**Background**

Moulding shops with presses of about 80 to 260 t still lift parts and sprues out by hand. They need a five-axis dual-arm take-out robot: one arm takes the moulding, the other the sprue. We are a small machine builder and will make 300 a year. No single tool may cost more than €5,000, and two fitters assemble each machine with hand tools.

**Goals**

- Main arm: 5 kg of tool and moulding, centre of mass up to 180 mm from the tool's mounting face. Second arm: a 0.5 kg sprue.
- Take the moulding off an upright mould face and lay it flat.
- Reach, from the middle of the foot's bolt pattern: main arm 550 to 950 mm in front, second arm 350 to 650 mm in front, both 500 mm below the mounting face. Set parts down up to 1,300 mm to the side.
- Dip 600 mm, take part and sprue, and leave the mould within 3.5 s. Whole cycle, with set-down 750 mm to the side, within 8 s.
- With arms raised and no tool fitted, clear the mounting face by 120 mm.

**Constraints**

- Stands on the press's fixed platen on four M20 bolts, 336 × 192 mm apart. Mass at most 300 kg.
- Headroom 2.0 m above the platen. No floor space for a control cabinet.
- Customers' tools: four M6 screws at 48 × 40 mm, two vacuum circuits, one double-acting air circuit.
- Supply: single-phase 220 V, 2,800 W; air at 6 bar.
- Euromap 67 press interface. The press may close only when the mould area is proven free, to PL d.
- Three-shift running inside a fence; guides greased without dismantling.
- Works cost at most €9,000.

**Design reasoning**

**Reaching over a press from one foot**

Everything hangs from four bolts. The parts must go 1,300 mm sideways and the arms up to 950 mm forwards, so I have two overhangs at right angles. A second leg at the far end would stiffen the sideways beam, but it would stand on floor that each shop uses differently. I keep one pedestal and let its top reach 756 mm along the beam, which leaves 934 mm of beam free.

I estimate the moving carriage, with both arms and loads, at 125 kg. At the far end its centre is about 1.4 m from the foot: 125 × 9.81 × 1.4 = 1.7 kN m, or about 2 kN m with the beam. The arms at full forward reach add about 0.8 kN m across it. That puts at most 2,000 / (2 × 0.336) + 800 / (2 × 0.192) = 5,060 N on an M20 bolt, whose proof load at class 12.9 is 238 kN. The cabinet goes behind the home end, where it needs no floor and balances a little of the overhang.

The traverse beam is a three-cell aluminium extrusion, 200 × 124 mm. With 713 mm from the last pedestal screws to the load, it sags 1,226 N × 713³ / (3 × 70,000 × 21.7 × 10⁶) = 0.1 mm. Twist from the forward overhang matters more, and closed cells resist it. The beam weighs 10,000 mm² × 2,040 mm × 2.7 × 10⁻⁶ = 55 kg. The same section in steel would be 160 kg and take the machine past 300 kg. A thinner welded steel box could save weight, but welding would bend it over its 2 m, and more would have to be milled off.

The pedestal is welded from laser-cut S235: 6 mm sides, 4 mm rolled webs, thick foot and top. A casting would need a large pattern. Foot and top are milled parallel after welding, because the rails above copy any tilt.

**Single-stage arms under a 2 m ceiling**

I choose 800 mm of lift. A telescopic arm would save roughly 400 mm of height, but each arm would need another rail, blocks and belt. The headroom allows a single stage, and the cost aim settles it.

The rail moves with the arm, through two blocks on the slide; a fixed rail would make the slide as long as the stroke. The arm's length follows: 800 mm of stroke, 373 mm of slide, two 45 mm buffers and 27 mm of gaps give 1,290 mm. It is a 40 × 70 mm extruded tube, with an 8 mm wall behind the rail.

**Two arms on one pair of rails**

A separate forward beam for each arm would double rails and mass. Both slides therefore share two size 25 rails on the side of one kick beam. Belts would have to pass each other, so each slide has its own motor and pinion on a common module 2 rack. The price is that the arms cannot cross.

The kick beam is extruded too, 150 mm high, with two hollow chords and an open back for cables. Its load puts about 780 N m on the carriage. The traverse rails are 132 mm apart and two pairs of blocks flank the beam, so each block sees 780 / 0.132 / 2 = 3 kN. That is why I use heavy-series size 25 there.

At 300 machines a year, the extrusions run to hundreds of metres each, so simple dies make sense. Plates are milled from 6061. Sheet pieces are laser-cut and bent, which needs no tools of their own. Only the beams' end caps are moulded.

**Drives**

The traverse belt lies still along the beam, and the motor rides on the carriage with two idlers that wrap the belt round its pulley. A motor at the beam's end would need a returning belt of twice the length.

- Traverse: moving 760 mm in 1.2 s at 1.2 m/s needs 2.1 m/s², or 265 N. A 750 W motor through 8:1 gives 2.39 × 8 × 0.95 / 0.0318 = 570 N. The belt is drawn to 800 N. Even if one short span takes the whole 570 N, it keeps 230 N. At that rated force the pulley loads the gearhead with at most 2,170 N, against 2,900 N.
- Kicks: 120 mm in 0.5 s needs 1.9 m/s² on 37.5 kg, or 72 N. A 400 W motor through 8:1 gives 400 N on a 24 mm pitch radius. That is generous, but it keeps the lifts' 60 mm frame.
- Main lift: the loaded arm weighs about 167 N. Moving 450 mm in 0.6 s needs 5 m/s², which adds 95 N with the drive's inertia. The 600 W motor through 5:1 gives 285 N, and its brake holds 2 × 5 / 0.0318 = 314 N.
- Sub lift: the loaded arm weighs about 103 N; 400 W gives 189 N and the brake 204 N.

The wrist and the sprue gripper each need only two positions, so both are pneumatic; another servo axis would buy nothing. The wrist's 40 mm cylinder works a 20 mm lever at both ends of the flip: 754 N × 0.02 m = 15 N m, about 13 N m after friction. The tool asks for 49 N × 0.207 m = 10.1 N m about the pivot. Stop screws on hardened anvils set both ends. In the gripper, a 20 mm cylinder closes two serrated jaws.

**Ending every travel**

The carriage brings ½ × 125 × 1.2² = 90 J to a shock absorber rated 120 J. A slide brings 12 J to a 15 J buffer. The main arm, counting its drive's inertia, brings 38 J to a 50 J buffer. A drive still pushing at its peak makes these 90 + 1,400 × 0.025 = 125 J, 12 + 1,200 × 0.02 = 36 J and, downward, 38 + (350 + 167) × 0.03 = 54 J. All three exceed the ratings, so force limits, speeds or buffers must change before release, then be tested.

The press gets "mould area free" only from fail-safe switches wired straight to the safety relay: one at each raised arm, and one that reads off over a cam while the arms are above the mould. A broken lead therefore counts as over the mould.

**Cables and air**

Valves, ejectors and the input and output board ride in the carriage box. The traverse chain then carries 17 lines, only one of them air. Valves on the frame would add at least six tubes. Each slide has its own kick chain and lift chain; tubes run down inside the arms. Servo motors, gearheads, guides, belts, chains, cylinders, valves and switches are bought.

**Building and servicing it**

The fitters bolt down the pedestal, add beam and rails, then run the carriage plate on from the end. The kick beam, its gusset and the traverse drive are put on from above. Rack, traverse belt, sub slide and main slide follow, then arms, belts and hands. Cables go in before the covers close.

Wrist and gripper unscrew from below while the arm hangs on its belt. One belt and one brake are too little over a fitter's head, so an M8 screw is parked in each slide's plate. The fitter moves it to a second hole, where it reaches from behind into a slot in the raised arm, then lowers the arm by the slot's 3 mm of play until it rests on the screw. If the belt broke with that play left, the fall would bend the screw. At rest the main arm's weight bends it with 167 × 0.032 = 5.3 N m, or 200 MPa against a yield strength of 640. If the drive presses down with its full 350 N as well, that makes 517 × 0.032 = 16.5 N m, or 620 MPa. For this and the fall, the screw must get thicker before release, with holes and slot to suit. Kick drives come off from behind with the arm in place. Grease nipples look toward the nearest edge of the slide.

**Against the brief**

- Payloads: met for drives and brakes. The wrist lifts 13 N m against 10.1. At its full 225°/s (3.9 rad/s) the loaded flip would bring ½ × 5 × 0.207² × 3.9² = 1.6 J to an air cushion rated 0.9 J, so its flow control is set for a flip of 1 s; the cycle leaves it 1.2 s. A steady 90°/s (1.6 rad/s) brings 0.3 J. The empty tool turns in 0.4 s, which is to be tested. The jaws' hold on a sprue is to be tested.
- Laying flat: met, with a 90° flip.
- Forward reach: met; main arm 485 to 1,085 mm, the second arm's jaws 286 to 726 mm, each when the other makes room.
- Depth: met; the turned tool's pivot reaches 595 mm below the mounting face, the shut jaws' tips 647 mm.
- Sideways reach: met, 1,460 mm.
- Clearance with arms raised: met, about 153 mm under the open jaws.
- Times: planned at 2.8 s in the mould and 6.8 s a cycle; rated forces suffice, to be tested.
- Headroom: met, 1,769 mm over the lift chains.
- Mass: 250 kg is an estimate, to be weighed.
- Foot bolts, cabinet position and tool interface: met, with M20 holes at 336 × 192 mm, the cabinet hung on the beam, M6 threads at 48 × 40 mm and two fittings each for vacuum and air.
- Power: motors and 24 V supply total 2,550 + 120 = 2,670 W, which leaves too little of 2,800 W for losses. The cycle runs at most both lifts together, 1,000 + 120 = 1,120 W; the controller must keep all five motors from running at once. To be measured.
- Euromap 67: the controller has the socket, and the press's lead gets a Euromap 67 plug, without which it couldn't be joined to the press. The plug is wired on once the lead is through its gland, just beyond which the model's lead stops. The link is to be tested. PL d: the switches are rated PL d and the relay PL e; the whole chain's level has to be worked out and tested. A lost cam would read as mould area free, so that must be ruled out or caught by a second device.
- Air: met at 6 bar. The loaded wrist needs 6 × 10.1 / 13 = 4.7 bar, but the controller starts strokes from 4 bar; that threshold must rise above 4.7.
- Greasing: missed. Four of the six traverse blocks' nipples lie under the carriage plate and the other two's stand only 3 mm out from it, and three of each slide's four kick blocks' end at its plate's edge, with 6.5 mm above their axis where a usual 15 mm grease coupler needs 7.5 mm; the lift blocks' have 6 mm over the arm's rail. Tubes must lead from all these to where a coupler fits. Their fittings at the blocks, their ways past the moving parts and the places of their nipples have to be worked out, and greasing through them is to be tested.
- Three-shift running: not shown; the lives of guides, gearheads and belts have to be worked out from their makers' ratings, then tested.
- Two fitters with hand tools: to be tried, once the force of the press fits is known.
- Cost and tool prices: not costed; prices of parts, dies and moulds must be in before release. Single-stage arms, shared kick rails and pneumatic hands serve them.

Some points stay open. The kick beam's open back makes it soft in twist, and the arms hang 99 mm beside its face, so sway at the lowered tool must be measured. The kick rails' 74 mm hole pitch is a special order. The traverse has no brake. At peak force the traverse belt can go slack on one side of its pulley near the ends of travel, and its gearhead can pass its rated radial load, with 800 + 800 + 1,400 = 3,000 N against 2,900 N. Its drive's limit must come down to under 800 N, which still covers the 265 N needed. With its belt drawn to 500 N and its motor's full 850 N, the main lift's gearhead would take 500 + 500 + 850 = 1,850 N against 1,350 N. If that shaft breaks, the brake can't hold the arm, so both lifts' belts are drawn to only 400 N and their drives limited to 350 N: 400 + 400 + 350 = 1,150 N, and the main lift needs only 262 N. Hard stops of all three belt drives must be tested. The gearhead's maker must confirm that load, as the belt runs 7 mm beyond the middle of the shaft. Emergency stops get longer and are to be timed; a mains failure, when brake and shorted motor together can pull past the limit, is to be worked out from the motor's braking torque, then tested. Belts and rack run open and rely on the fence.

The model that follows doesn't have the grease tubes yet, and they hold up its release.

design.py (build123d, millimetres) builds the pieces and their assembly, and ends with product, the parts list, where each made piece names the folder of its shop programs. Its other words: bodies: what moves as one, the first standing still; joins: how the copies of a body hold; joints: a tree, each at 0 in the pose drawn; flexible: thin and springy; stops: copies that meet at the end of a range; loops: pins that close a linkage; couples: gears, screws, belts and cables; cables: drawn only; order: each copy with the way it comes from, and how far; show: about six seconds of the product at work; stands: false if it is held, hung or bolted down; mounted: what a wall, door or bench holds; bends: pressed aside as the other moves; carries: the load of its use; yearly: how many are made in a year; spec: the ratings, loads, sizes and flows of such a product; drives: what moves each axis; tools: tool points with their payload. Part 1 of 4:

FILE: design.py
"""Five-axis dual-arm take-out robot for an injection moulding press."""

import math
from contextlib import contextmanager

from build123d import *


def grid(us, vs):
    return [(u, v) for u in us for v in vs]


def row(first, pitch, count):
    return [first + k * pitch for k in range(count)]


def pair(half, middle=0):
    return [middle - half, middle + half]


def shifted(points, by):
    return [(u + by[0], v + by[1]) for u, v in points]


def polar(r, degrees, middle=(0, 0)):
    return middle[0] + r * math.cos(math.radians(degrees)), middle[1] + r * math.sin(math.radians(degrees))


def bolt_circle(d, middle=(0, 0)):
    return [polar(d / 2, a, middle) for a in row(45, 90, 4)]


# ---------------------------------------------------------------- sizes
CLEAR = {3: 3.4, 4: 4.5, 5: 5.5, 6: 6.6, 8: 9, 10: 11, 12: 13.5, 20: 22}  # ISO 273, medium
THREAD_PITCH = {3: 0.5, 4: 0.7, 5: 0.8, 6: 1, 8: 1.25, 10: 1.5, 12: 1.75, 20: 1.5}  # ISO 261, coarse; M20 fine
COUNTERBORE = {5: (9.5, 6), 6: (11, 7), 8: (14, 9)}  # diameter, depth
CAP_HEAD = {3: (5.5, 2.5), 4: (7, 3), 5: (8.5, 4), 6: (10, 5), 8: (13, 6), 10: (16, 8), 12: (18, 10), 20: (30, 17)}  # ISO 4762 head, key
SHEET, SKIN, BRACKET_T, PLATE = 2, 1.5, 4, 20
CLINCH_HOLE, PIN_PRESS, PIN_PLAY = 5.4, 0.02, 0.03  # the seat of an M4 clinch nut; a dowel's seats are reamed so much under and over size

# Profile guides: heavy series size 25 for the traverse, low series sizes 25 and 20 for kicks and lifts
HEAVY_25 = dict(w=23, h=22, seat=13, screw=6, top=36, block_w=48, block_l=84, holes=35, tap=8)
GUIDE_25 = dict(w=23, h=18, seat=9, screw=6, top=33, block_w=48, block_l=82, holes=35, tap=9)
GUIDE_20 = dict(w=20, h=15.5, seat=7, screw=5, top=28, block_w=42, block_l=69, holes=32, tap=8)
STEP, STEP_ROOM = 2, 1  # rails, blocks, rack and motor shelves lie against one flank of a milled seat, so deep and so much too wide

# Pedestal, from the middle of its foot
FOOT_L, FOOT_W, FOOT_T = 400, 236, 17
FOOT_BOLTS = grid(pair(168), pair(96))
PEDESTAL_H, PEDESTAL_W, SIDE_T, WEB_T, TOP_T = 364, 132, 6, 4, 12
SIDE_TOP, WELD_STOCK = PEDESTAL_H - TOP_T, 3  # foot and top are milled flat and parallel after welding
BELLY = [(184, FOOT_T), (204, 108, 50), (731, 262, 45), (749, SIDE_TOP)]
SPINE = [(-203, SIDE_TOP), (-146, 160, 400), (-184, FOOT_T)]
TOP_X = (-210, 756)
BEAM_BOLTS = grid(row(-179, 224, 5), pair(82))

# Traverse beam, from the centre line of its top
BEAM_X, BEAM_W, BEAM_H = (-350, 1690), 200, 124
BEAM_TOP = PEDESTAL_H + BEAM_H
BEAM_MIDDLE = sum(BEAM_X) / 2
RAIL_Y, RAIL_L, RAIL_SINK = 66, 2010, 3
RAIL_SEATS = [(y - HEAVY_25["w"] / 2, y + HEAVY_25["w"] / 2 + STEP_ROOM) for y in pair(RAIL_Y)]
RAIL_HOLES = row(-960, 60, 33)
TAKE_UP, TRAVERSE_BELT_L, LIFT_BELT_L = 10, 1975, 1280  # the gap before a belt's second clamp; lengths over both clamps
END_BLOCK_AT, END_BLOCK_T, END_BLOCK_H, END_BLOCK_FOOT = (TRAVERSE_BELT_L + TAKE_UP) / 2, 26, 64, 20  # inner face, from the beam's middle
END_BLOCK_BOLTS = grid([9], pair(25) + pair(45))
CAP_WALL, CAP_PLAY, DRAFT = 3, 0.3, 1
TRAVERSE_CAP = dict(w=BEAM_W, h=BEAM_H, r=8, skirt=32, reach=57, slant=(15, 0, 0), screws=grid(pair(20), [-16]))
CAP_RELIEF = [(2 * BEAM_H, 1), (52, 1, 70), (4, -TRAVERSE_CAP["skirt"]), (2 * BEAM_H, -TRAVERSE_CAP["skirt"])]
CAP_SCREWS = [(z, y) for y, z in TRAVERSE_CAP["screws"]]
TRAY_X, TRAY_Y, TRAY_Z = (780, 1730), (140, 240), -211
TRAY_ARM_X, TRAY_ARM_W, TRAY_ARM_T = (795, 1643), 24, 8
TRAY_ARM_SCREWS, TRAY_SCREWS_Y = (-40, -90), (178, 202)
END_FLAGS, END_FLAG_JOG = grid((94, 1614), [-45]), 25
CAM_X, CAM_TOP, CAM_SCREWS = (0, 640), 24, grid((200, 580), [-26])  # the area switch stands over the cam while the arms are over the mould
CAM_TONGUE = 140  # the cam's top runs on past the limit flag, as far as the carriage can go
DUCT_X, DUCT_SCREWS = (0, 700), grid(row(40, 310, 3), [-26])
PEDESTAL_EARTH, CABINET_EARTH, PLATE_EARTH, DOOR_EARTH = (-120, 290), (-24, 300), (-480, 92), (-200, 235)
FLOOR_EARTH, SLIDE_EARTH = (60, 150), (-45, 46)
REGULATOR_AT, REGULATOR_SCREWS = (110, 250), grid(pair(32), [-30])

# Belt drives: HTD 5M, 30 wide, on a pulley of 40 teeth. The lift belts are drawn to 400 N, the traverse belt to 800 N
BELT_PITCH, BELT_W, BELT_BACK, BELT_TOOTH, PULLEY_TEETH = 5, 30, 1.5, 2.1, 40
PITCH_R = BELT_PITCH * PULLEY_TEETH / (2 * math.pi)
PULLEY_R = PITCH_R - 0.57
GROOVE_R, GROOVE_ANGLES = PULLEY_R - 0.55, row(180 / PULLEY_TEETH, 360 / PULLEY_TEETH, PULLEY_TEETH)
BELT_OUT, DRIVE_PLATE = 19, 22  # the belt's middle before the face of a plate so thick
IDLER_D, IDLER_W = 60, 32  # the least diameter for the back of a belt with steel cords
IDLER_FROM = BELT_OUT - IDLER_W / 2
BEARING_BORE, BEARING_D, BEARING_W = 20, 42, 12  # 6004
IDLER_BORE, IDLER_LAND, IDLER_EDGE = BEARING_D - 0.01, 38, 0.4  # M7 seats on each side of a land
AXLE_SEAT, AXLE_PRESS, AXLE_HEAD_D, AXLE_HEAD_T = 24, 0.04, 28, 2
CIRCLIP_D, CIRCLIP_GROOVE, CIRCLIP_AT = 19, 1.3, IDLER_FROM + IDLER_W + 0.15  # DIN 471 for a shaft of 20
CLAMP_L, CLAMP_W, CLAMP_T, CLAMP_HEEL, CLAMP_PLATE_T = 58, 50, 10, 22, 6
CLAMP_TOP, CLAMP_GROOVES = CLAMP_T + BELT_BACK + CLAMP_PLATE_T, row(CLAMP_HEEL + 3, BELT_PITCH, 7)
CLAMP_SCREWS = grid(pair(10, (CLAMP_HEEL + CLAMP_L) / 2), pair(19.5))
CLAMP_DRAW = grid(pair(12), [CLAMP_T + 0.6])  # the tension screws lie in the plane of the cords

# Planetary gearheads with heavy output bearings, and servo motors, by frame size. seat: the wall that a gearhead is screwed to
GEARHEAD_90 = dict(size=90, length=122, pilot=68, circle=80, screw=6, shaft=22, shoulder=10, reach=46, key=6, seat=12, radial=2900)
GEARHEAD_70 = dict(size=70, length=100, pilot=52, circle=62, screw=5, shaft=16, shoulder=8, reach=36, key=5, seat=10, radial=1350)
KICK_GEARHEAD = dict(GEARHEAD_70, length=120, seat=16)
MOTOR_80 = dict(size=80, pilot=70, circle=90, screw=6, shaft=19, reach=35, key=6, flange=10)
MOTOR_60 = dict(size=60, pilot=50, circle=70, screw=5, shaft=14, reach=30, key=5, flange=10)
TRAVERSE_MOTOR_L, KICK_MOTOR_L, LIFT_MOTOR_L = 130, 120, 140

# Carriage, from the top of its plate
DECK_Z = BEAM_TOP - RAIL_SINK + HEAVY_25["top"] + PLATE
CARRIAGE_X, CARRIAGE_Y = (-53, 340), (-100, 97)
KEEL_Y, KEEL_T = (HEAVY_25["block_w"] / 2 - RAIL_Y, 36), 28  # the plate's thick middle, against which the front blocks lie
CARRIAGE_BLOCKS = grid((-9, 106, 270), pair(RAIL_Y))  # two pairs flank the kick beam and share its overhang
DRIVE_X, DRIVE_Z = 182, 52
TRAVERSE_IDLERS = grid([DECK_Z + DRIVE_Z - BEAM_TOP - CLAMP_T - BELT_BACK - IDLER_D / 2], pair(36))  # from the pulley: toward the belt, and along it
BRACKET_BOLTS, TOE_T = grid(pair(74, DRIVE_X), [BELT_OUT + DRIVE_PLATE / 2]), 14
ROOT_BOLTS, ROOT_DOWELS = grid([43.5], pair(25) + pair(65)), grid([43.5], pair(85))
GUSSET_Y, GUSSET_FOOT, GUSSET_BACK = -RAIL_Y, (171, 191), pair(20)
BOX_X, BOX_Y, BOX_H = (5, 351), (-100, 320), 297
BOX_FANS, FAN_D = grid(row(131, 77, 3), [209]), 68
GAUGES_Y, GAUGE_Z, GAUGE_W, GAUGE_H = row(-60, 62, 4), 81, 40, 36
BEACON_AT = (158, -45)
FLOOR_T, HOOD_PLAY = BRACKET_T, 0.5
FLOOR_SCREWS = grid((106, 235, 320), [80])
HOOD_SCREWS = grid((125, 250), [19])  # far enough from the welded ends for the walls to spring in by their play
VALVES_AT, VALVE_SCREWS = (72, 262), grid(pair(48), pair(20))
VALVES_X, COILS_Y, INLET_D, INLET_PITCH = row(-32, 16, 5), pair(35), 13.2, 1.34  # the inlet is G1/4
EJECTORS_AT, EJECTOR_SCREWS = grid((98, 122), [160]), grid([0], pair(28))
BOARD_AT, BOARD_L, BOARD_W, BOARD_T, STANDOFF_H = (282, 275), 108, 80, 1.6, 12
BOARD_HOLES = grid(pair(49), pair(35))
TRAVERSE_SWITCH, AREA_SWITCH = (69, -PLATE / 2), (320, 122)

# Switches and stops: each target passes 3 before its switch's face, and each stop begins 5 or more beyond the range
SWITCH_SCREWS, SWITCH_BACK, SWITCH_FACE = grid([0], pair(5.5)), -8, 28
SWITCH_GAP, BARREL_L, BARREL_HOLE = 3, 40, 18.5
FLAG_SCREWS, FLAG_L, ARM_FLAG_L = grid((0, 22), [0]), 95, 140
END_FLAG_SCREWS = [s for at in END_FLAGS for s in shifted([s[::-1] for s in FLAG_SCREWS], at)]
STOP_BUSH_D, STOP_BUSH_L = 22, 17
ABSORBER_D, ABSORBER_L, ABSORBER_OUT, ABSORBER_STROKE, ABSORBER_SEAT = 20, 70, 12, 25, 30
KICK_BUFFER, LIFT_BUFFER = dict(d=25, h=30, stud=6), dict(d=36, h=45, stud=8)  # each is struck end-on and gives two thirds of its height

# Kick beam, from the centre line of its rail face
KICK_FACE, KICK_H, KICK_W, KICK_WEB, KICK_Y = 81, 150, 65, 18, (-1310, 100)
KICK_Z, KICK_WALL, KEY_HOLE = DECK_Z + KICK_H / 2, 11, 18
KICK_HOLES, KICK_HOLE_D = row(-1195, 190, 6), 74
KICK_RAIL_Z, KICK_RAIL_L, KICK_RAIL_MIDDLE = 60, 1160, -705
KICK_RAIL_HOLES = row(-555, 74, 16)
KICK_RAIL_SEATS = [(z - GUIDE_25["w"] / 2, z + GUIDE_25["w"] / 2 + STEP_ROOM) for z in pair(KICK_RAIL_Z)]
KICK_STOP_Z = 16
KICK_STOPS = grid((-1266, -131), [KICK_STOP_Z])
KICK_SENSOR = (-1061, -11)
TIE_HOLES = shifted(grid(row(-38, 9, 3), [0]) + [(0, 29)], KICK_SENSOR) + [(-325, -3)]
KICK_CAP = dict(w=KICK_H, h=KICK_W, r=2.5, skirt=21, reach=40, slant=(0, -18, 0), screws=grid(pair(32), [-11]))
KICK_CAP_SCREWS = [(KICK_Y[0] - back, z) for z, back in KICK_CAP["screws"]]
KICK_TRAY_Y, KICK_TRAY_Z, KICK_TRAY_SCREWS = (-1280, -130), 26, grid(row(-1240, 355, 4), [-61])
ROOT_SWITCH_Y, ROOT_SWITCH_SCREWS, ROOT_SENSOR = -127, grid([-32], pair(14)), (-2, 20)
MODULE, PINION_TEETH, RACK_TEETH, RACK_W, BACKLASH = 2, 24, 150, 20, 0.16
PINION_R, RACK_PITCH = MODULE * PINION_TEETH / 2, math.pi * MODULE
PINION_W, PINION_HUB_D, PINION_L = 18, 32, 29
RACK_LINE, RACK_START = -24, -1185
RACK_SEAT = (RACK_LINE - MODULE - STEP_ROOM, RACK_LINE - MODULE + RACK_W), (RACK_START - 10, RACK_START + round(RACK_TEETH * RACK_PITCH) + 10)
RACK_SCREWS = grid([10.5], row(36, 148, 7))

# Slides, from the plate's face at the arm's centre line; y points away from the other arm
MAIN_Y, SUB_Y = -805, -611
SLIDE_FACE = KICK_FACE - STEP + GUIDE_25["top"] + PLATE
SLIDE_GAP = SLIDE_FACE - DRIVE_PLATE - KICK_FACE
SLIDE_IN, SLIDE_OUT, SLIDE_TOE, SLIDE_LOW, SLIDE_KNEE, SLIDE_TOP = -42, 183, 118, -141, 89, 190
SLIDE_BLOCKS = grid((5, 95), [-KICK_RAIL_Z]) + grid((5, 133), [KICK_RAIL_Z])
SLIDE_SEATS = pair((GUIDE_25["block_w"] + STEP_ROOM) / 2, KICK_RAIL_Z - STEP_ROOM / 2), pair(30, -KICK_RAIL_Z)  # the plate hangs on the upper blocks
LIFT_BLOCKS, SLIDE_SUNK = grid([0], (-106, 154)), 8
LIFT_PULLEY, LIFT_IDLER_Z = (140, 140), (87, 157)
LIFT_BUFFER_AT, HORN_Y, HORN_TOP = (-12, -24), -6, 232  # the arm's cap lands on the horn's buffer, its foot on that under the plate
CLAMP_WAYS, CLAMP_WAY_Y, CLAMP_WAY_DEPTH = ((SLIDE_LOW - 10, -88), (172, SLIDE_TOP + 10)), (31, 66), 9  # let the belt clamps by as the buffers give
UP_SWITCH, SAFETY_SWITCH, LEAD_HOLE = (87.5, -22), (87.5, -60), (69, 43)
LOCK_HOLE, LOCK_PARK = (26, -106), (95, -115)  # for service the parked screw is moved to the first hole, and so into the raised arm
SPACING_SWITCH, SPACING_FLAG_Y, SPACING_FLAG_SCREWS = (0, -133), (-155, 8), grid((-33, -2), [-113])
SHELF_Z, SHELF_SCREWS, SHELF_EAR = (97, 113), grid(pair(36), [105]), 15
PINION_X = KICK_FACE + RACK_LINE - PINION_R - SLIDE_FACE
STRIKER_T, STRIKER_L, STRIKER_Y, STRIKER_SCREWS = 20, 164, 52, grid(pair(40), [4])
STRIKER_BUFFER = (-13.5, KICK_STOP_Z)
LEAD_WAY_W, LEAD_WAY_DEPTH = 16, 7  # the spacing switch's lead and its plug pass behind the striker
COVER_X, COVER_DEPTH = 68, 80
COVER_SIDE_SCREWS, COVER_TOP_SCREWS = grid([-9], (110, 172)), grid([-9], [88])
LEAD_FOOT_SCREWS = grid([-15.5], (24, 49))
GUARD_SCREWS = [(132, 180), (157, 180), (157, 160)]

# Arms, from the middle of the tube's lower end
ARM_T, ARM_W, ARM_L, ARM_Z, ARM_WALL, ARM_RAIL_WALL = 40, 70, 1290, 413, 4, 8
ARM_X = SLIDE_FACE + GUIDE_20["top"] + ARM_T / 2
ARM_HOLES, ARM_HOLE_D = row(50, 60, 21), 22
ARM_LOCK_Z = KICK_Z + LOCK_HOLE[1] - ARM_Z
ARM_WINDOWS, ARM_WINDOW_W, ARM_WINDOW_R = ((60, 127), (1047, 1131)), 34, 6
ARM_RAIL_L, ARM_RAIL_X, ARM_SHOULDER, ARM_RIB_X = 1260, -ARM_T / 2 - STEP, 3, -8
SPIGOT_H, SPIGOT_LEAD, SPIGOT_SCREWS, ARM_END_T, ARM_END_SCREW = 20, 0.5, pair(12), 12, (-15, 0)
ARM_BELT_X = SLIDE_FACE + BELT_OUT - ARM_X
ARM_DRAW = shifted(CLAMP_DRAW, (ARM_BELT_X, ARM_W / 2))
LIFT_IDLER_Y = ARM_W / 2 + CLAMP_T + BELT_BACK + IDLER_D / 2
LIFT_IDLERS = [(LIFT_PULLEY[0] - LIFT_IDLER_Y, z - LIFT_PULLEY[1]) for z in LIFT_IDLER_Z]
FLANGE_T, FLANGE_SCREWS, FLANGE_DOWELS = 10, grid(pair(26), pair(34)), grid(pair(27), [0])
HAND_TOP = -ARM_END_T - FLANGE_T
HANGER_SCREWS = grid(pair(6, 2), (1046, 1220))

# Wrist
WRIST_W, WRIST_CYLINDER_L, WRIST_BOLTS = 52, 80, grid(pair(20), pair(20))
YOKE_TOP = HAND_TOP - WRIST_CYLINDER_L
CRANK, LINK_L, LINK_T, LINK_EYE = (20, 20), 50, 8, 10
PIVOT_Y, PIVOT_DROP, YOKE_GAP = -CRANK[0], 106, 28  # on either stop the link stands in line with the rod and does not push it sideways
CLEVIS_DROP = PIVOT_DROP - CRANK[1] - LINK_L
KNUCKLE_BASE, TOOL_T, TOOL_Y = -17, 10, 9
TOOL_SCREWS, CHEEK_R = grid(pair(8), (18, 40)), 12
STOP_X, STOP_ARMS, ANVIL_H, ANVIL_SHANK = 20, (42, -25), 3, 6  # a stop screw meets a hardened anvil at each end of the flip
TOOL_STOPS, TOOL_LOCKS = grid([STOP_X], STOP_ARMS), grid(STOP_ARMS, [-TOOL_T / 2])
FITTINGS_X, FITTING_Z, FITTING_HOLE, FITTING_SCREWS = row(45, 22, 4), 20, 12.5, grid(pair(10.5), [-10])

# Sprue gripper
GRIP_Y, GRIP_W, GRIP_T, POST_L, GRIP_CYLINDER_L, HEAD_L = 25, 40, 26, 58, 70, 72
GRIP_BOLTS = grid(pair(14), [0])
JAW_X, JAW_DROP, JAW_W, JAW_L, JAW_SWING = 11, 58, 16, 52, 20
JAW_FACE = 0.5 - JAW_X
JAW_VEES, JAW_VEE_DEPTH = row(-6, 3, 5), 1.4  # they cross the grooves and leave teeth that bite against the kick's pull
FORK_LEAN, FORK_L, FORK_W, PIN_SLOT = 30, 26, 12, 5.1  # the jaw's forked lever, from upright when shut
CROSS_PIN_DROP = JAW_DROP - JAW_X / math.tan(math.radians(FORK_LEAN + JAW_SWING))
GRIP_ROD_END = -CROSS_PIN_DROP - 7.5
GRIP_STROKE = CROSS_PIN_DROP - JAW_DROP + JAW_X / math.tan(math.radians(FORK_LEAN))

# Drive cabinet, from its lower front corner beside the pedestal
CABINET_AT, CABINET_L, CABINET_D, CABINET_H, CABINET_R = (-540, 105, 120), 720, 240, 380, 35
CABINET_ARM, CABINET_ARM_Z, CABINET_ARM_END = (40, 80, 3), 305, 430
CABINET_PAD_T = CABINET_AT[1] - BEAM_W // 2
CABINET_BOLTS = grid((255, 400), pair(20, CABINET_ARM_Z))
DOOR_SCREWS = grid((-700, -360, -20), [362]) + grid((-700, -20), [85])
DOOR_PEGS, DOOR_HOOK_W = grid(pair(190, -CABINET_L / 2), [14]), 30  # two hooks of the door hang on screw heads on the roof
HANDLE_AT, HANDLE_SCREWS = (-625, 345), grid(pair(7), [11])
ISOLATOR_AT, STOP_AT, GROMMET_AT, GLAND_AT = (185, 58), (70, 150), (85, 310), (190, 170)
CABINET_FAN_AT, CABINET_FAN_SCREWS = (130, 150), grid(pair(52.5), pair(52.5))
LEAD_GLANDS = grid((130, 190), [300])  # for the pendant's and the press's leads
# Units on the cabinet's mounting plate: width, depth, height and places. The resistor lies across, above the low units
UNIT_Z, RESISTOR_Z, UNIT_EAR, MOUNTING_T = 169, 248, 4, 5
UNIT_WALL, MOUNTING_SCREWS = CABINET_D - MOUNTING_T, grid(row(-612, 256, 3), pair(60, UNIT_Z))
UNITS = {
    "Servo drive": (50, 150, 150, row(-72, -55, 5)),
    "Motion controller": (60, 150, 150, [-352]),
    "Safety relay": (45, 120, 100, [-408]),
    "Power supply": (40, 115, 125, [-455]),
    "Contactor": (45, 85, 80, [-502, -548]),
    "Mains filter": (55, 45, 90, [-601]),
    "Circuit breaker": (36, 72, 82, [-650]),
    "Braking resistor": (22, 40, 130, [-580]),
}

# Drag chains. fixed, moving: where the end pins stand along the axis; seat: the moving end rests on (1) or hangs under (-1) its plate
TRAVERSE_CHAIN = dict(pitch=52, h=46, w=80, r=133, links=27, fixed=890, moving=345, seat=1)
KICK_CHAIN = dict(pitch=45, h=40, w=48, r=126, links=18, fixed=95, moving=150, seat=1)
MAIN_KICK_CHAIN = dict(KICK_CHAIN, links=19)
LIFT_CHAIN = dict(pitch=20, h=32, w=42, r=82, links=56, fixed=905, moving=1575, seat=-1)
CHAIN_END_L, CHAIN_LIFT = 48, 4  # an end bracket reaches this far behind its pin, and beyond the links
CHAIN_SCREWS = grid([8 - CHAIN_END_L], pair(8))
TRAVERSE_CHAIN_Y, KICK_CHAIN_X, LIFT_CHAIN_X = sum(TRAY_Y) / 2, -26, 238
KICK_CHAIN_LOW = DECK_Z + KICK_TRAY_Z + KICK_CHAIN["h"] / 2 + CHAIN_LIFT
LEAD_SHELF_Z = DECK_Z + KICK_TRAY_Z + 2 * KICK_CHAIN["r"] - KICK_Z
LIFT_CHAIN_Y = -ARM_W / 2 + LIFT_CHAIN["h"] / 2 + CHAIN_LIFT + 2 * LIFT_CHAIN["r"]
TRAY_NUTS = shifted(CHAIN_SCREWS, (TRAVERSE_CHAIN["fixed"], TRAVERSE_CHAIN_Y))
KICK_TRAY_NUTS = [(KICK_CHAIN_X - KICK_FACE + KICK_W + across, y + hand * (KICK_CHAIN["fixed"] + along))
                  for y, hand in ((MAIN_Y, -1), (SUB_Y, 1)) for along, across in CHAIN_SCREWS]
TRAVERSE_LANES, EARTH_LANE, AIR_SWITCH_LANE = grid(row(-22.5, 9, 6), (-9, 0, 9))[:-1], (0, -22), (10, -22)
GUARD_Y = LIFT_CHAIN_Y + LIFT_CHAIN["h"] / 2 + CHAIN_LIFT

RANGES = {"traverse": (-220, 1280), "main kick": (-280, 320), "sub kick": (-140, 300), "main lift": (-800, 0), "sub lift": (-800, 0)}

# ---------------------------------------------------------------- sketches and features
WAY = {"x": Vector(1, 0, 0), "y": Vector(0, 1, 0), "z": Vector(0, 0, 1)}
ACROSS = {"x": Plane.YZ, "y": Plane.XZ, "z": Plane.XY}


def spot(axis, point, along):
    """The point (y, z), (x, z) or (x, y) of a sketch across the axis, so far along it."""
    return ACROSS[axis].from_local_coords(point) + WAY[axis] * along


def outline(corners):
    """A face through corners (u, v) or (u, v, radius)."""
    points, ends, edges = [Vector(c[0], c[1]) for c in corners], [], []
    for k, (corner, p) in enumerate(zip(corners, points)):
        if len(corner) == 2 or not corner[2]:
            ends.append((p, p, None))
            continue
        a, b = (points[k - 1] - p).normalized(), (points[(k + 1) % len(points)] - p).normalized()
        half = math.acos(a.dot(b)) / 2
        leg = corner[2] / math.tan(half)
        ends.append((p + a * leg, p + b * leg, p + (a + b).normalized() * (corner[2] / math.sin(half) - corner[2])))
    for (start, end, crown), following in zip(ends, ends[1:] + ends[:1]):
        if crown is not None:
            edges.append(Edge.make_three_point_arc(start, crown, end))
        if (following[0] - end).length > 1e-6:
            edges.append(Edge.make_line(end, following[0]))
    face = Face(Wire(edges))
    return face if face.normal_at().Z > 0 else -face


def both_halves(half):
    return half + [(-c[0], *c[1:]) for c in half[::-1]]


def rect(us, vs, r=0):
    return outline([(us[0], vs[0], r), (us[1], vs[0], r), (us[1], vs[1], r), (us[0], vs[1], r)])


def disc(d, at=(0, 0)):
    return Face(Wire.make_circle(d / 2, Plane((*at, 0))))


def hexagon(flats):
    return outline([polar(flats / math.sqrt(3), a) for a in row(0, 60, 6)])


def beside(path, by):
    """The open path moved to its left, with its radii."""
    points, moved = [Vector(c[0], c[1]) for c in path], []
    ways = [(b - a).normalized() for a, b in zip(points, points[1:])]
    for corner, p, a, b in zip(path, points, ways[:1] + ways, ways + ways[-1:]):
        q = p + Vector(-a.Y - b.Y, a.X + b.X) * (by / (1 + a.dot(b)))
        moved.append((q.X, q.Y, corner[2] - math.copysign(1, a.cross(b).Z) * by if len(corner) > 2 and corner[2] else 0))
    return moved


def band(path, t):
    """The section of a bent strip that lies to the left of the path."""
    return outline(list(path) + beside(path, t)[::-1])


def slot(a, b, w):
    way = (Vector(*b) - Vector(*a)).normalized() * (w / 2)
    ends = [(a[0] - way.X, a[1] - way.Y), (b[0] + way.X, b[1] + way.Y)]
    return outline([(u, v, w / 2) for u, v, _ in beside(ends, -w / 2) + beside(ends, w / 2)[::-1]])


def grille(d, at):
    """Three rings of slots between four slanted spokes."""
    slots = []
    for outer in row(d / 2, -d / 8, 3):
        for middle in row(0, 90, 4):
            arcs = [[polar(r, middle + side * (45 - math.degrees(math.asin(2.5 / r))), at) for side in (-1, 0, 1)] for r in (outer, outer - d / 13)]
            sides = [Edge.make_line(arcs[0][k], arcs[1][k]) for k in (0, 2)]
            slots.append(Face(Wire([Edge.make_three_point_arc(*arc) for arc in arcs] + sides)))
    return slots


def chevrons(u, v):
    """Two arrow heads up and two down."""
    return [band([(u - way * 15, v + way * (tip - 28)), (u, v + way * tip), (u + way * 15, v + way * (tip - 28))], -3) for way in (1, -1) for tip in (44, 66)]


def keyed(shaft, key, play=0):
    """A shaft with its DIN 6885 key toward +v, or the bore for it."""
    return (disc(shaft) + rect(pair(key / 2 + play / 10), (0, shaft / 2 + key * 0.4 + play))).face()


def pad(sketch, axis, start, end, mode=Mode.ADD):
    """Extrudes one face or several along an axis."""
    faces = [Pos(WAY[axis] * min(start, end)) * (ACROSS[axis] * f) for f in (sketch if isinstance(sketch, list) else [sketch])]
    extrude(faces, abs(end - start), dir=WAY[axis], mode=mode)


def pocket(sketch, axis, start, end):
    pad(sketch, axis, start, end, Mode.SUBTRACT)


def holes(d, points, axis, start, end):
    pocket([disc(d, p) for p in points], axis, start, end)


def blind_threads(d, points, axis, start, end):
    """Tapped to end, and drilled two pitches deeper."""
    holes(d, points, axis, start, end)
    holes(round(d - THREAD_PITCH[d] + 0.001, 1), points, axis, start, end + math.copysign(2 * THREAD_PITCH[d], end - start))


def counterbores(size, points, axis, head_side, far_side, depth=None):
    holes(CLEAR[size], points, axis, head_side, far_side)
    holes(COUNTERBORE[size][0], points, axis, head_side, head_side + math.copysign(depth or COUNTERBORE[size][1], far_side - head_side))


def turned(profile, mode=Mode.ADD):
    """Revolves corners (radius, z) about z."""
    revolve(Plane.XZ * outline(profile), Axis.Z, mode=mode)


def flange(plane, a, b, t, shape):
    """Bends the edge a to b of a sheet up by 90 degrees, at a radius of t. The sheet lies on the plane, to the right of the edge.
    shape: the flange's flat length, or its corners from b back to a (along the edge, away from it). Gives the flange's plane."""
    start, end = plane.from_local_coords(a), plane.from_local_coords(b)
    along, up, length = (end - start).normalized(), plane.z_dir, (end - start).length
    out = up.cross(along)
    revolve(Face(Wire.make_polygon([start, end, end + up * t, start + up * t])), Axis(start + up * 2 * t, along), 90)
    wall = Plane(start + (up + out) * 2 * t, along, -out)
    corners = shape if isinstance(shape, list) else [(length, shape, t), (0, shape, t)]
    extrude(wall * outline([(0, 0), (length, 0), *corners]), t, dir=wall.z_dir)
    return wall


def mirrored(part):
    """The main arm's pieces are the sub arm's, mirrored."""
    with BuildPart() as p:
        mirror(part, Plane.XZ)
    return p.part


def block_holes(guide, blocks):
    return [p for u, v in blocks for p in grid(pair(guide["holes"] / 2, u), pair(guide["holes"] / 2, v))]


# ---------------------------------------------------------------- pedestal and traverse beam
def make_foot_plate(stock=0):
    through = ("z", -stock, FOOT_T)
    with BuildPart() as p:
        pad(rect(pair(FOOT_L / 2), pair(FOOT_W / 2), 15), *through)
        holes(CLEAR[20], FOOT_BOLTS, *through)
        pocket(rect(pair(120), pair(40), 20), *through)  # vents and drains the weldment
    return p.part


def make_pedestal_side():
    with BuildPart() as p:
        pad(outline(BELLY + SPINE), "y", 0, SIDE_T)
    return p.part


def make_pedestal_back():
    with BuildPart() as p:
        add(make_pedestal_side())
        holes(5, shifted(REGULATOR_SCREWS, REGULATOR_AT) + [PEDESTAL_EARTH], "y", 0, SIDE_T)
    return p.part


def pedestal_web(edge):
    """A rolled strip between the sides, set back from their edge for the weld; its square ends stand on one corner."""
    path, back = beside(edge, 4), beside(edge, 4 + WEB_T)
    for end, inner in ((0, 1), (-1, -2)):
        (x0, z0, _), (x1, z1, _) = path[end], path[inner]
        z = edge[end][1] + (max if z1 > z0 else min)(0, z0 - back[end][1])
        path[end] = (x0 + (x1 - x0) * (z - z0) / (z1 - z0), z)
    with BuildPart() as p:
        pad(band(path, WEB_T), "y", *pair(PEDESTAL_W / 2 - SIDE_T))
    return p.part


def make_belly_web():
    return pedestal_web(BELLY)


def make_spine_web():
    return pedestal_web(SPINE)


def make_pedestal_top(stock=0):
    through = ("z", 0, TOP_T + stock)
    with BuildPart() as p:
        pad(rect(TOP_X, pair(BEAM_W / 2 + 2), 8), *through)
        holes(CLEAR[12], BEAM_BOLTS, *through)
        pocket([rect(pair(120, x), pair(40), 20) for x in row(-20, 290, 3)], *through)
    return p.part


def traverse_section():
    cells = [rect(ys, (18 - BEAM_H, -wall), 2) for ys, wall in (((-90, -39), 17), ((-31, 31), 14), ((39, 90), 17))]
    return (rect(pair(BEAM_W / 2), (-BEAM_H, 0), 8) - cells).face()


def make_traverse_beam():
    with BuildPart() as p:
        pad(traverse_section(), "x", *BEAM_X)
        pocket([rect(ys, (-RAIL_SINK, 0)) for ys in RAIL_SEATS], "x", *BEAM_X)
        holes(6, shifted(grid(RAIL_HOLES, pair(RAIL_Y)), (BEAM_MIDDLE, 0)), "z", 0, -18)
        holes(8, [(BEAM_MIDDLE + way * (END_BLOCK_AT + x), y) for way in (-1, 1) for x, y in END_BLOCK_BOLTS], "z", 0, -18)
        holes(12, BEAM_BOLTS, "z", -BEAM_H, 19 - BEAM_H)
        holes(5, [(end + way * x, y) for end, way in zip(BEAM_X, (-1, 1)) for x, y in CAP_SCREWS], "z", -BEAM_H, 19 - BEAM_H)
        back = ("y", BEAM_W / 2, BEAM_W / 2 - 11)
        holes(6, grid(TRAY_ARM_X, TRAY_ARM_SCREWS), *back)
        holes(5, DUCT_SCREWS + CAM_SCREWS + END_FLAG_SCREWS, *back)
        holes(10, shifted(CABINET_BOLTS, (CABINET_AT[0], CABINET_AT[2] - BEAM_TOP)), *back)
    return p.part


def cap_form(cap, wall):
    """The inside of a moulded end cap, or with a wall its outside. The beam ends at z = 0, where the screwed wall meets it at y = 0."""
    grow = wall + cap["skirt"] * math.tan(math.radians(DRAFT))
    with BuildPart() as p:
        extrude(Pos(0, 0, -cap["skirt"]) * rect(pair(cap["w"] / 2 + CAP_PLAY + grow), (-grow, cap["h"] + CAP_PLAY + grow)), 150, taper=DRAFT)
        split(bisect_by=Plane(Pos(0, cap["h"] / 2, cap["reach"]) * Rot(*cap["slant"])).offset(wall), keep=Keep.BOTTOM)
        fillet(p.edges().filter_by_position(Axis.Z, 1 - cap["skirt"], 150), cap["r"] + wall)
    return p.part


def end_cap(cap):
    add(cap_form(cap, CAP_WALL))
    add(cap_form(cap, 0), mode=Mode.SUBTRACT)
    holes(CLEAR[5], cap["screws"], "y", 1, -2 * CAP_WALL)


def make_traverse_cap():
    with BuildPart() as p:
        end_cap(TRAVERSE_CAP)
        pocket(outline(CAP_RELIEF), "x", *pair(BEAM_W))
    return p.part


def make_end_block():
    """Anchors the traverse belt and takes the shock absorber's 5.5 kN; its inner face is x = 0."""
    with BuildPart() as p:
        half = [(54, 0), (54, END_BLOCK_FOOT, 1), (11, END_BLOCK_FOOT, 6.5), (11, END_BLOCK_H, 2)]
        pad(outline(both_halves(half)), "x", 0, END_BLOCK_T)
        counterbores(8, END_BLOCK_BOLTS, "z", END_BLOCK_FOOT, 0)
        holes(CLEAR[6], CLAMP_DRAW, "x", 0, END_BLOCK_T)
    return p.part


def make_tray_arm():
    with BuildPart() as p:
        low = TRAY_Z - TRAY_ARM_T
        pad(band([(BEAM_W / 2, -25), (BEAM_W / 2, low, 20), (TRAY_Y[1], low)], TRAY_ARM_T), "x", *pair(TRAY_ARM_W / 2))
        holes(CLEAR[6], grid([0], TRAY_ARM_SCREWS), "y", BEAM_W / 2, BEAM_W / 2 + TRAY_ARM_T)
        holes(4, grid([0], TRAY_SCREWS_Y), "z", low, TRAY_Z)
    return p.part


def make_traverse_tray():
    with BuildPart() as p:
        lip = TRAY_Z + 14
        pad(band([(TRAY_Y[0], lip), (TRAY_Y[0], TRAY_Z, 2 * SHEET), (TRAY_Y[1], TRAY_Z, 2 * SHEET), (TRAY_Y[1], lip)], SHEET), "x", *TRAY_X)
        holes(CLEAR[5], grid(TRAY_ARM_X, TRAY_SCREWS_Y), "z", TRAY_Z, lip)
        holes(CLINCH_HOLE, TRAY_NUTS, "z", TRAY_Z, lip)
    return p.part


def make_cable_duct():
    with BuildPart() as p:
        y = BEAM_W / 2
        pad(band([(y, -14), (y, -90, 2 * SHEET), (y + 80, -90, 2 * SHEET), (y + 80, -45)], SHEET), "x", *DUCT_X)
        holes(CLEAR[5], DUCT_SCREWS + CAM_SCREWS, "y", y, y + SHEET)
        x, z = END_FLAGS[0]
        pocket(rect((x - 13, x + END_FLAG_JOG + 13), (z - 10, 0), 3), "y", y, y + SHEET)
    return p.part


def make_area_cam():
    """Its slots set it to the press."""
    with BuildPart() as p:
        y = BEAM_W / 2 + SHEET
        pad(band([(AREA_SWITCH[1] + 12, CAM_TOP), (y, CAM_TOP, 2 * SHEET), (y, -36)], SHEET), "x", *CAM_X)
        pocket(rect((y, y + 3 * SHEET), (-40, CAM_TOP)), "x", CAM_X[0], CAM_X[0] + CAM_TONGUE)
        pocket([slot((x - 50, z), (x + 5, z), CLEAR[5]) for x, z in CAM_SCREWS], "y", y, y + SHEET)
        x, z = DUCT_SCREWS[1]
        pocket(rect((x - 57, x + 12), (-40, z + 7), 3), "y", y, y + SHEET)
    return p.part


# ---------------------------------------------------------------- belt drives
def make_belt_clamp():
    """Its grooves take seven teeth of the 5M belt; two screws in its heel draw the belt tight."""
    with BuildPart() as p:
        pad(rect((0, CLAMP_L), pair(CLAMP_W / 2), 2), "z", 0, CLAMP_TOP)
        pocket(rect((CLAMP_HEEL, CLAMP_L), pair(CLAMP_W / 2)), "z", CLAMP_T, CLAMP_TOP)
        pocket([slot((x, -BELT_W / 2), (x, BELT_W / 2), 3.2) for x in CLAMP_GROOVES], "z", CLAMP_T - 2.2, CLAMP_T)
        holes(5, CLAMP_SCREWS, "z", 0, CLAMP_T)
        blind_threads(6, CLAMP_DRAW, "x", 0, 18)
    return p.part


def make_clamp_plate():
    with BuildPart() as p:
        pad(rect((CLAMP_HEEL + 0.5, CLAMP_L - 0.5), pair(CLAMP_W / 2 + 1), 3), "z", 0, CLAMP_PLATE_T)
        holes(CLEAR[5], CLAMP_SCREWS, "z", 0, CLAMP_PLATE_T)
    return p.part


def make_idler():
    with BuildPart() as p:
        pad(disc(IDLER_D), "z", 0, IDLER_W)
        holes(IDLER_LAND, [(0, 0)], "z", 0, IDLER_W)
        for z in (0, IDLER_W - BEARING_W):  # for two 6004 bearings
            holes(IDLER_BORE, [(0, 0)], "z", z, z + BEARING_W)
        rims = p.edges().filter_by(GeomType.CIRCLE).group_by(Axis.Z)
        chamfer(rims[0] + rims[-1], IDLER_EDGE)
    return p.part


AXLE_R, AXLE_NECK, AXLE_END = (AXLE_SEAT + AXLE_PRESS) / 2, AXLE_HEAD_T - DRIVE_PLATE, IDLER_FROM + IDLER_W + 4
AXLE_PROFILE = [(AXLE_HEAD_D / 2, -DRIVE_PLATE), (AXLE_HEAD_D / 2, AXLE_NECK), (AXLE_R, AXLE_NECK), (AXLE_R, IDLER_FROM - 1), (AXLE_SEAT / 2 - 0.4, IDLER_FROM),
                (BEARING_BORE / 2, IDLER_FROM), (BEARING_BORE / 2, AXLE_END - 0.5), (BEARING_BORE / 2 - 0.5, AXLE_END)]
AXLE_GROOVES = [(AXLE_SEAT - 0.5, AXLE_NECK), (CIRCLIP_D, CIRCLIP_AT)]  # a relief under the head, and the circlip's


def make_idler_axle():
    """Pressed through the plate from behind, up to its head; the plate's face is z = 0."""
    with BuildPart() as p:
        turned([(0, AXLE_PROFILE[0][1]), *AXLE_PROFILE, (0, AXLE_END)])
        for d, z in AXLE_GROOVES:
            pocket((disc(2 * d) - disc(d)).face(), "z", z, z + CIRCLIP_GROOVE)
    return p.part


def make_switch_flag():
    """The steel target of the traverse's limit switch at each end of the range"""
    with BuildPart() as p:
        near, far = pair(10, END_FLAG_JOG)
        pad(outline([(-7, -10, 3), (45, -10, 3), (60, near, 3), (FLAG_L, near, 3), (FLAG_L, far, 3), (38, far, 3), (23, 10, 3), (-7, 10, 3)]), "z", 0, BRACKET_T)
        holes(CLEAR[5], FLAG_SCREWS, "z", 0, BRACKET_T)
    return p.part


def make_arm_flag():
    """On the lower belt clamp's plate: it stands before both arm-up switches while the arm is up"""
    x, half, edge = CLAMP_SCREWS[-1][0], CLAMP_W / 2 + 1, BELT_OUT - 2
    with BuildPart() as p:
        pad(outline([(x - 8, -half, 3), (x + 8, -half, 3), (x + 30, edge - 18, 10), (x + ARM_FLAG_L, edge - 18, 3), (x + ARM_FLAG_L, edge, 3),
                     (x + 8, edge, 3), (x + 8, half, 3), (x - 8, half, 3)]), "z", *pair(BRACKET_T / 2))
        holes(CLEAR[5], CLAMP_SCREWS[2:], "z", *pair(BRACKET_T / 2))
    return p.part


def gearhead_seat(gear, axis, at, face, way):
    """The pilot's recess and the sunk screws of a gearhead that lies that way behind the face."""
    flange_at = face + way * gear["seat"]
    holes(gear["shaft"] + 22, [at], axis, face, flange_at)
    holes(gear["pilot"], [at], axis, flange_at - way * 3.5, flange_at)
    counterbores(gear["screw"], bolt_circle(gear["circle"], at), axis, face, flange_at, gear["screw"])


def drive_seat(gear, axis, pulley, idlers, way):
    """A drive plate's seats for a gearhead and two idler axles; its face is at 0, and its back lies that way."""
    gearhead_seat(gear, axis, pulley, 0, way)
    holes(gear["size"] + 1, [pulley], axis, way * gear["seat"], way * DRIVE_PLATE)
    holes(AXLE_SEAT, idlers, axis, 0, way * DRIVE_PLATE)
    holes(AXLE_HEAD_D + 1, idlers, axis, -way * AXLE_NECK, way * DRIVE_PLATE)


# ---------------------------------------------------------------- carriage
def make_carriage_plate():
    """All its screws but the limit switch's go in from above."""
    through = ("z", -KEEL_T, 0)
    with BuildPart() as p:
        pad(rect(CARRIAGE_X, CARRIAGE_Y, 5), "z", -PLATE, 0)
        pad(rect(CARRIAGE_X, KEEL_Y), *through)
        pocket([rect(pair(70, DRIVE_X), (-24, BELT_OUT + 1), 7.5), rect(pair(63, DRIVE_X), (0, BELT_OUT + DRIVE_PLATE), 7.5)], *through)  # the belt rises here
        for end, way in zip(CARRIAGE_X, (1, -1)):  # for the shock absorbers
            pocket(rect((end + way * ABSORBER_SEAT, end + way * (ABSORBER_L - ABSORBER_OUT + 5)), pair(14), 7.5), *through)
            holes(ABSORBER_D, [(0, -KEEL_T / 2)], "x", end, end + way * (ABSORBER_SEAT + 8))
        counterbores(6, block_holes(HEAVY_25, CARRIAGE_BLOCKS), "z", 0, -PLATE)
        holes(10, ROOT_BOLTS, *through)
        holes(10 - PIN_PRESS, ROOT_DOWELS, *through)
        holes(8, grid(GUSSET_FOOT, [GUSSET_Y]), *through)
        blind_threads(8, BRACKET_BOLTS, "z", 0, -18)
        blind_threads(5, FLOOR_SCREWS, "z", 0, -10)
        blind_threads(3, shifted(SWITCH_SCREWS, TRAVERSE_SWITCH), "x", CARRIAGE_X[1], CARRIAGE_X[1] - 8)
    return p.part


def make_motor_bracket():
    """Stands on the carriage on two toes, with a tongue through it for the idlers; the tongue's back lies against the window's edge."""
    with BuildPart() as p:
        half = [(55, -31, 15), (55, 4, 4), (63, 4, 4), (63, 0), (84, 0), (84, TOE_T, 2), (55, TOE_T, 8), (55, DRIVE_Z + 55, 25)]
        pad(outline(both_halves(half)), "y", 0, DRIVE_PLATE)
        drive_seat(GEARHEAD_90, "y", (0, DRIVE_Z), [(along, DRIVE_Z - down) for down, along in TRAVERSE_IDLERS], 1)
        holes(CLEAR[8], shifted(BRACKET_BOLTS, (-DRIVE_X, -BELT_OUT)), "z", 0, TOE_T)
    return p.part


def make_root_gusset():
    with BuildPart() as p:
        pad(outline([(0, 0), (120, 0), (120, TOE_T, 2), (76, TOE_T, 8), (28, 125, 10), (0, 125)]), "y", *pair(PLATE / 2))
        holes(CLEAR[8], [(x - KICK_FACE, 0) for x in GUSSET_FOOT], "z", 0, TOE_T)
        blind_threads(8, [(0, KICK_H / 2 + z) for z in GUSSET_BACK], "x", 0, 16)
    return p.part


def make_box_floor():
    (x0, x1), y1, bend = (BOX_X[0] + SKIN + HOOD_PLAY, BOX_X[1] - SKIN - HOOD_PLAY), BOX_Y[1] - 4, 2 * FLOOR_T
    with BuildPart() as p:
        gate = pair(TRAVERSE_CHAIN["w"] / 2 + 6, TRAVERSE_CHAIN_Y)
        pad(outline([(85, 64), (x1 - bend, 64), (x1 - bend, gate[0]), (x1 - 12, gate[0]), (x1 - 12, gate[1]), (x1 - bend, gate[1]),
                     (x1 - bend, y1), (x0 + bend, y1), (x0 + bend, 104), (85, 104)]), "z", 0, FLOOR_T)
        for a, b in (((x0 + bend, 104), (x0 + bend, y1)), ((x1 - bend, y1), (x1 - bend, gate[1])), ((x1 - bend, gate[0]), (x1 - bend, 64))):
            flange(Plane.XY, a, b, FLOOR_T, 22)
        through = ("z", 0, FLOOR_T)
        holes(CLEAR[5], FLOOR_SCREWS + [FLOOR_EARTH], *through)
        holes(BARREL_HOLE, [AREA_SWITCH], *through)
        holes(4, shifted(VALVE_SCREWS, VALVES_AT) + shifted(CHAIN_SCREWS, (TRAVERSE_CHAIN["moving"], TRAVERSE_CHAIN_Y)), *through)
        holes(3, shifted(BOARD_HOLES, BOARD_AT) + [s for at in EJECTORS_AT for s in shifted(EJECTOR_SCREWS, at)], *through)
        holes(4, HOOD_SCREWS, "x", *BOX_X)
    return p.part


HOOD_ARCH = [(BOX_X[1], 1), (BOX_X[1], BOX_H - 47, 70), (220, BOX_H, 260), (75, BOX_H, 500), (BOX_X[0], BOX_H - 13, 20), (BOX_X[0], 1)]


def make_hood():
    with BuildPart() as p:
        pad(band(HOOD_ARCH, SKIN), "y", BOX_Y[0] + SKIN, BOX_Y[1] - SKIN)
        side = ("x", BOX_X[1] - SKIN, BOX_X[1])
        pocket([rect(pair(GAUGE_W / 2, y), pair(GAUGE_H / 2, GAUGE_Z)) for y in GAUGES_Y[:2]], *side)
        for y in GAUGES_Y[2:]:  # knock-outs for two more pressure switches
            edge = [(2, -GAUGE_H / 2), (GAUGE_W / 2, -GAUGE_H / 2), (GAUGE_W / 2, GAUGE_H / 2), (2, GAUGE_H / 2)]
            pocket([band([(y + way * u, GAUGE_Z + way * v) for u, v in edge], 2) for way in (1, -1)], *side)
        pocket([slot((y, z + dz), (y + 24, z + dz), 4) for y, z in grid(row(156, 39, 4), row(100, 28, 3)) for dz in (0, 7, 14)], *side)
        pocket(rect(pair(TRAVERSE_CHAIN["w"] / 2 + 3, TRAVERSE_CHAIN_Y), (-5, 59), 3), *side)
        holes(CLEAR[5], HOOD_SCREWS, "x", *BOX_X)
        holes(22.5, [BEACON_AT], "z", BOX_H - SKIN, BOX_H)
    return p.part


def make_hood_front():
    with BuildPart() as p:
        pad(outline(HOOD_ARCH), "y", 0, SKIN)
        pocket([s for at in BOX_FANS for s in grille(FAN_D, at)], "y", 0, SKIN)
        pocket([rect((-5, KICK_FACE + 4), (-5, KICK_H + 4), 3), slot((292, -5), (292, 64), 12)], "y", 0, SKIN)
    return p.part


def make_hood_back():
    with BuildPart() as p:
        pad(outline(HOOD_ARCH), "y", 0, SKIN)
        pocket([s for at in BOX_FANS for s in grille(FAN_D, at)], "y", 0, SKIN)
    return p.part


def make_valve_board():
    with BuildPart() as p:
        pad(rect(pair(BOARD_L / 2), pair(BOARD_W / 2)), "z", 0, BOARD_T)
        holes(3.2, BOARD_HOLES, "z", 0, BOARD_T)
    return p.part


# ---------------------------------------------------------------- kick beam
def kick_section():
    """A web between two hollow chords; the cables lie in the open back."""
    hollows = [rect((-KICK_W - 9, -KICK_WEB), pair(40), 2)] + [rect((8 - KICK_W, -KICK_WEB), (way * 47, way * (KICK_H / 2 - KICK_WALL)), 0.5) for way in (1, -1)]
    return (rect((-KICK_W, 0), pair(KICK_H / 2), 2) - hollows).face()


def make_kick_beam():
    half = KICK_H / 2
    web, top, bottom = ("x", 0, -KICK_WEB), ("z", half, half - 13), ("z", -half, 13 - half)
    with BuildPart() as p:
        pad(kick_section(), "y", *KICK_Y)
        pocket([rect((-STEP, 0), zs) for zs in KICK_RAIL_SEATS], "y", *KICK_Y)
        pocket(rect(*RACK_SEAT, 8), "z", half - STEP, half)
        holes(KICK_HOLE_D, grid(KICK_HOLES, [0]), *web)
        holes(6, shifted(grid(KICK_RAIL_HOLES, pair(KICK_RAIL_Z)), (KICK_RAIL_MIDDLE, 0)), *web)
        holes(10, KICK_STOPS, *web)
        holes(5, KICK_CAP_SCREWS, *web)
        holes(BARREL_HOLE, [KICK_SENSOR], *web)
        holes(CLEAR[4], TIE_HOLES, *web)  # for cable ties
        holes(CLEAR[8], grid([GUSSET_Y], GUSSET_BACK), *web)
        blind_threads(5, shifted(RACK_SCREWS, (RACK_LINE, RACK_START)), "z", half, half - 15)
        holes(4, shifted(ROOT_SWITCH_SCREWS, (0, ROOT_SWITCH_Y)), *top)
        holes(CLEAR[10], shifted(ROOT_BOLTS, (-KICK_FACE, 0)), *bottom)
        holes(KEY_HOLE, shifted(ROOT_BOLTS, (-KICK_FACE, 0)), "z", KICK_WALL + 1 - half, half)  # let the screws and their key down
        holes(10 + PIN_PLAY, shifted(ROOT_DOWELS, (-KICK_FACE, 0)), *bottom)
        holes(4, KICK_TRAY_SCREWS, "x", -KICK_W, 9 - KICK_W)
    return p.part

def make_kick_cap():
    with BuildPart() as p:
        end_cap(KICK_CAP)
    return p.part


def make_kick_tray():
    """From the beam's lower back edge."""
    with BuildPart() as p:
        out = KICK_CHAIN_X - KICK_CHAIN["w"] / 2 - 4 - KICK_FACE + KICK_W
        pad(band([(0, 2), (0, KICK_TRAY_Z, 2 * SHEET), (out, KICK_TRAY_Z, SHEET), (out, KICK_TRAY_Z + 14)], SHEET), "y", *KICK_TRAY_Y)
        holes(CLEAR[4], shifted(KICK_TRAY_SCREWS, (0, KICK_H / 2)), "x", -SHEET, 0)
        holes(CLINCH_HOLE, KICK_TRAY_NUTS, "z", KICK_TRAY_Z - SHEET, KICK_TRAY_Z)
    return p.part


def make_switch_bracket():
    """Stands on the kick beam and holds the sub slide's home switch; one corner is cut back for the lift gearhead."""
    with BuildPart() as p:
        wall = ("x", -2 * SHEET, -SHEET)
        pad(band([(-40, 0), (-SHEET, 0, 2 * SHEET), (-SHEET, 44)], SHEET), "y", *pair(22))
        pocket(outline([(-22, 22), (22, 48), (-22, 48)]), *wall)
        holes(BARREL_HOLE, [ROOT_SENSOR], *wall)
        holes(CLEAR[4], ROOT_SWITCH_SCREWS, "z", 0, SHEET)
    return p.part


def make_rack():
    """Module 2, 20 degrees; its pitch line is x = 0, and a gap lies at y = 0."""
    slope = math.tan(math.radians(20))
    gap = [(x, side * (RACK_PITCH / 4 - x * slope)) for x, side in ((-MODULE, -1), (1.25 * MODULE, -1), (1.25 * MODULE, 1), (-MODULE, 1))]
    with BuildPart() as p:
        pad(rect((-MODULE, RACK_W - MODULE), (0, RACK_TEETH * RACK_PITCH)), "z", 0, RACK_W)
        counterbores(5, RACK_SCREWS, "z", RACK_W, 0)
        pocket([outline(shifted(gap, (0, y))) for y in row(0, RACK_PITCH, RACK_TEETH + 1)], "z", 0, RACK_W)
    return p.part


def make_pinion():
    base, root, tip = PINION_R * math.cos(math.radians(20)), PINION_R - 1.25 * MODULE, PINION_R + MODULE

    def half_tooth(r):
        involute = [math.tan(a) - a for a in (math.radians(20), math.acos(min(base / r, 1)))]
        return math.degrees((RACK_PITCH / 2 - BACKLASH) / (2 * PINION_R) + involute[0] - involute[1])

    edges, step = [], 360 / PINION_TEETH
    for a in row(0, step, PINION_TEETH):
        rise, fall = ([polar(r, a + side * half_tooth(r)) for r in (root, base, PINION_R, tip)] for side in (-1, 1))
        edges += [Edge.make_line(*rise[:2]), Edge.make_three_point_arc(*rise[1:]), Edge.make_line(rise[3], fall[3]),
                  Edge.make_three_point_arc(*fall[:0:-1]), Edge.make_line(fall[1], fall[0]), Edge.make_line(fall[0], polar(root, a + step - half_tooth(root)))]
    with BuildPart() as p:
        pad(Face(Wire(edges)), "z", 0, PINION_W)
        pad(disc(PINION_HUB_D), "z", PINION_W, PINION_L)
        pocket(keyed(KICK_GEARHEAD["shaft"], KICK_GEARHEAD["key"], 0.3), "z", 0, PINION_L)
        holes(5, [(0, (PINION_W + PINION_L) / 2)], "y", 0, PINION_HUB_D)
    return p.part


# ---------------------------------------------------------------- slides
def slide_plate():
    back = -DRIVE_PLATE
    with BuildPart() as p:
        pad(outline([(SLIDE_IN, SLIDE_LOW, 4), (SLIDE_TOE - 1, SLIDE_LOW, 4), (SLIDE_OUT, SLIDE_KNEE + 4, 4), (SLIDE_OUT, SLIDE_TOP, 4),
                     (HORN_Y, SLIDE_TOP, 8), (HORN_Y, HORN_TOP, 2), (SLIDE_IN, HORN_TOP, 2)]), "x", back, 0)
        pocket([rect((SLIDE_IN, SLIDE_OUT), zs) for zs in SLIDE_SEATS], "x", back, back + STEP)
        pocket(rect((SLIDE_IN - 10, 10 - SLIDE_IN), (SHELF_Z[0], SHELF_Z[1] + STEP_ROOM), 8), "x", back, back + STEP)
        pocket(rect((SLIDE_IN, GUIDE_20["block_w"] / 2), (SLIDE_LOW, HORN_TOP)), "x", -STEP, 0)
        pocket([rect(CLAMP_WAY_Y, zs, 7.5) for zs in CLAMP_WAYS], "x", -CLAMP_WAY_DEPTH, 0)
        drive_seat(GEARHEAD_70, "x", LIFT_PULLEY, grid([LIFT_IDLER_Y], LIFT_IDLER_Z), -1)
        counterbores(6, block_holes(GUIDE_25, SLIDE_BLOCKS) + shifted(STRIKER_SCREWS, (STRIKER_Y, 0)), "x", 0, back, SLIDE_SUNK)
        counterbores(5, block_holes(GUIDE_20, LIFT_BLOCKS), "x", back, 0)
        holes(6, SHELF_SCREWS, "x", 0, back)
        holes(22, [LEAD_HOLE], "x", 0, back)
        holes(8, [LOCK_HOLE, LOCK_PARK], "x", 0, back)
        blind_threads(3, shifted(SWITCH_SCREWS, UP_SWITCH) + shifted(SWITCH_SCREWS, SAFETY_SWITCH), "x", 0, -8)
        blind_threads(4, COVER_SIDE_SCREWS, "y", SLIDE_OUT, SLIDE_OUT - 8)
        blind_threads(4, COVER_TOP_SCREWS, "z", SLIDE_TOP, SLIDE_TOP - 8)
        blind_threads(5, LEAD_FOOT_SCREWS, "z", SLIDE_TOP, SLIDE_TOP - 10)
        for edge, way in ((SLIDE_LOW, 1), (HORN_TOP, -1)):
            blind_threads(LIFT_BUFFER["stud"], [LIFT_BUFFER_AT], "z", edge, edge + way * 11)
    return p.part


def make_sub_slide_plate():
    with BuildPart() as p:
        add(slide_plate())
        blind_threads(4, SPACING_FLAG_SCREWS, "x", -DRIVE_PLATE, 8 - DRIVE_PLATE)
    return p.part


def make_main_slide_plate():
    with BuildPart() as p:
        add(mirrored(slide_plate()))
        blind_threads(3, shifted([s[::-1] for s in SWITCH_SCREWS], SPACING_SWITCH), "x", -DRIVE_PLATE, 8 - DRIVE_PLATE)
    return p.part
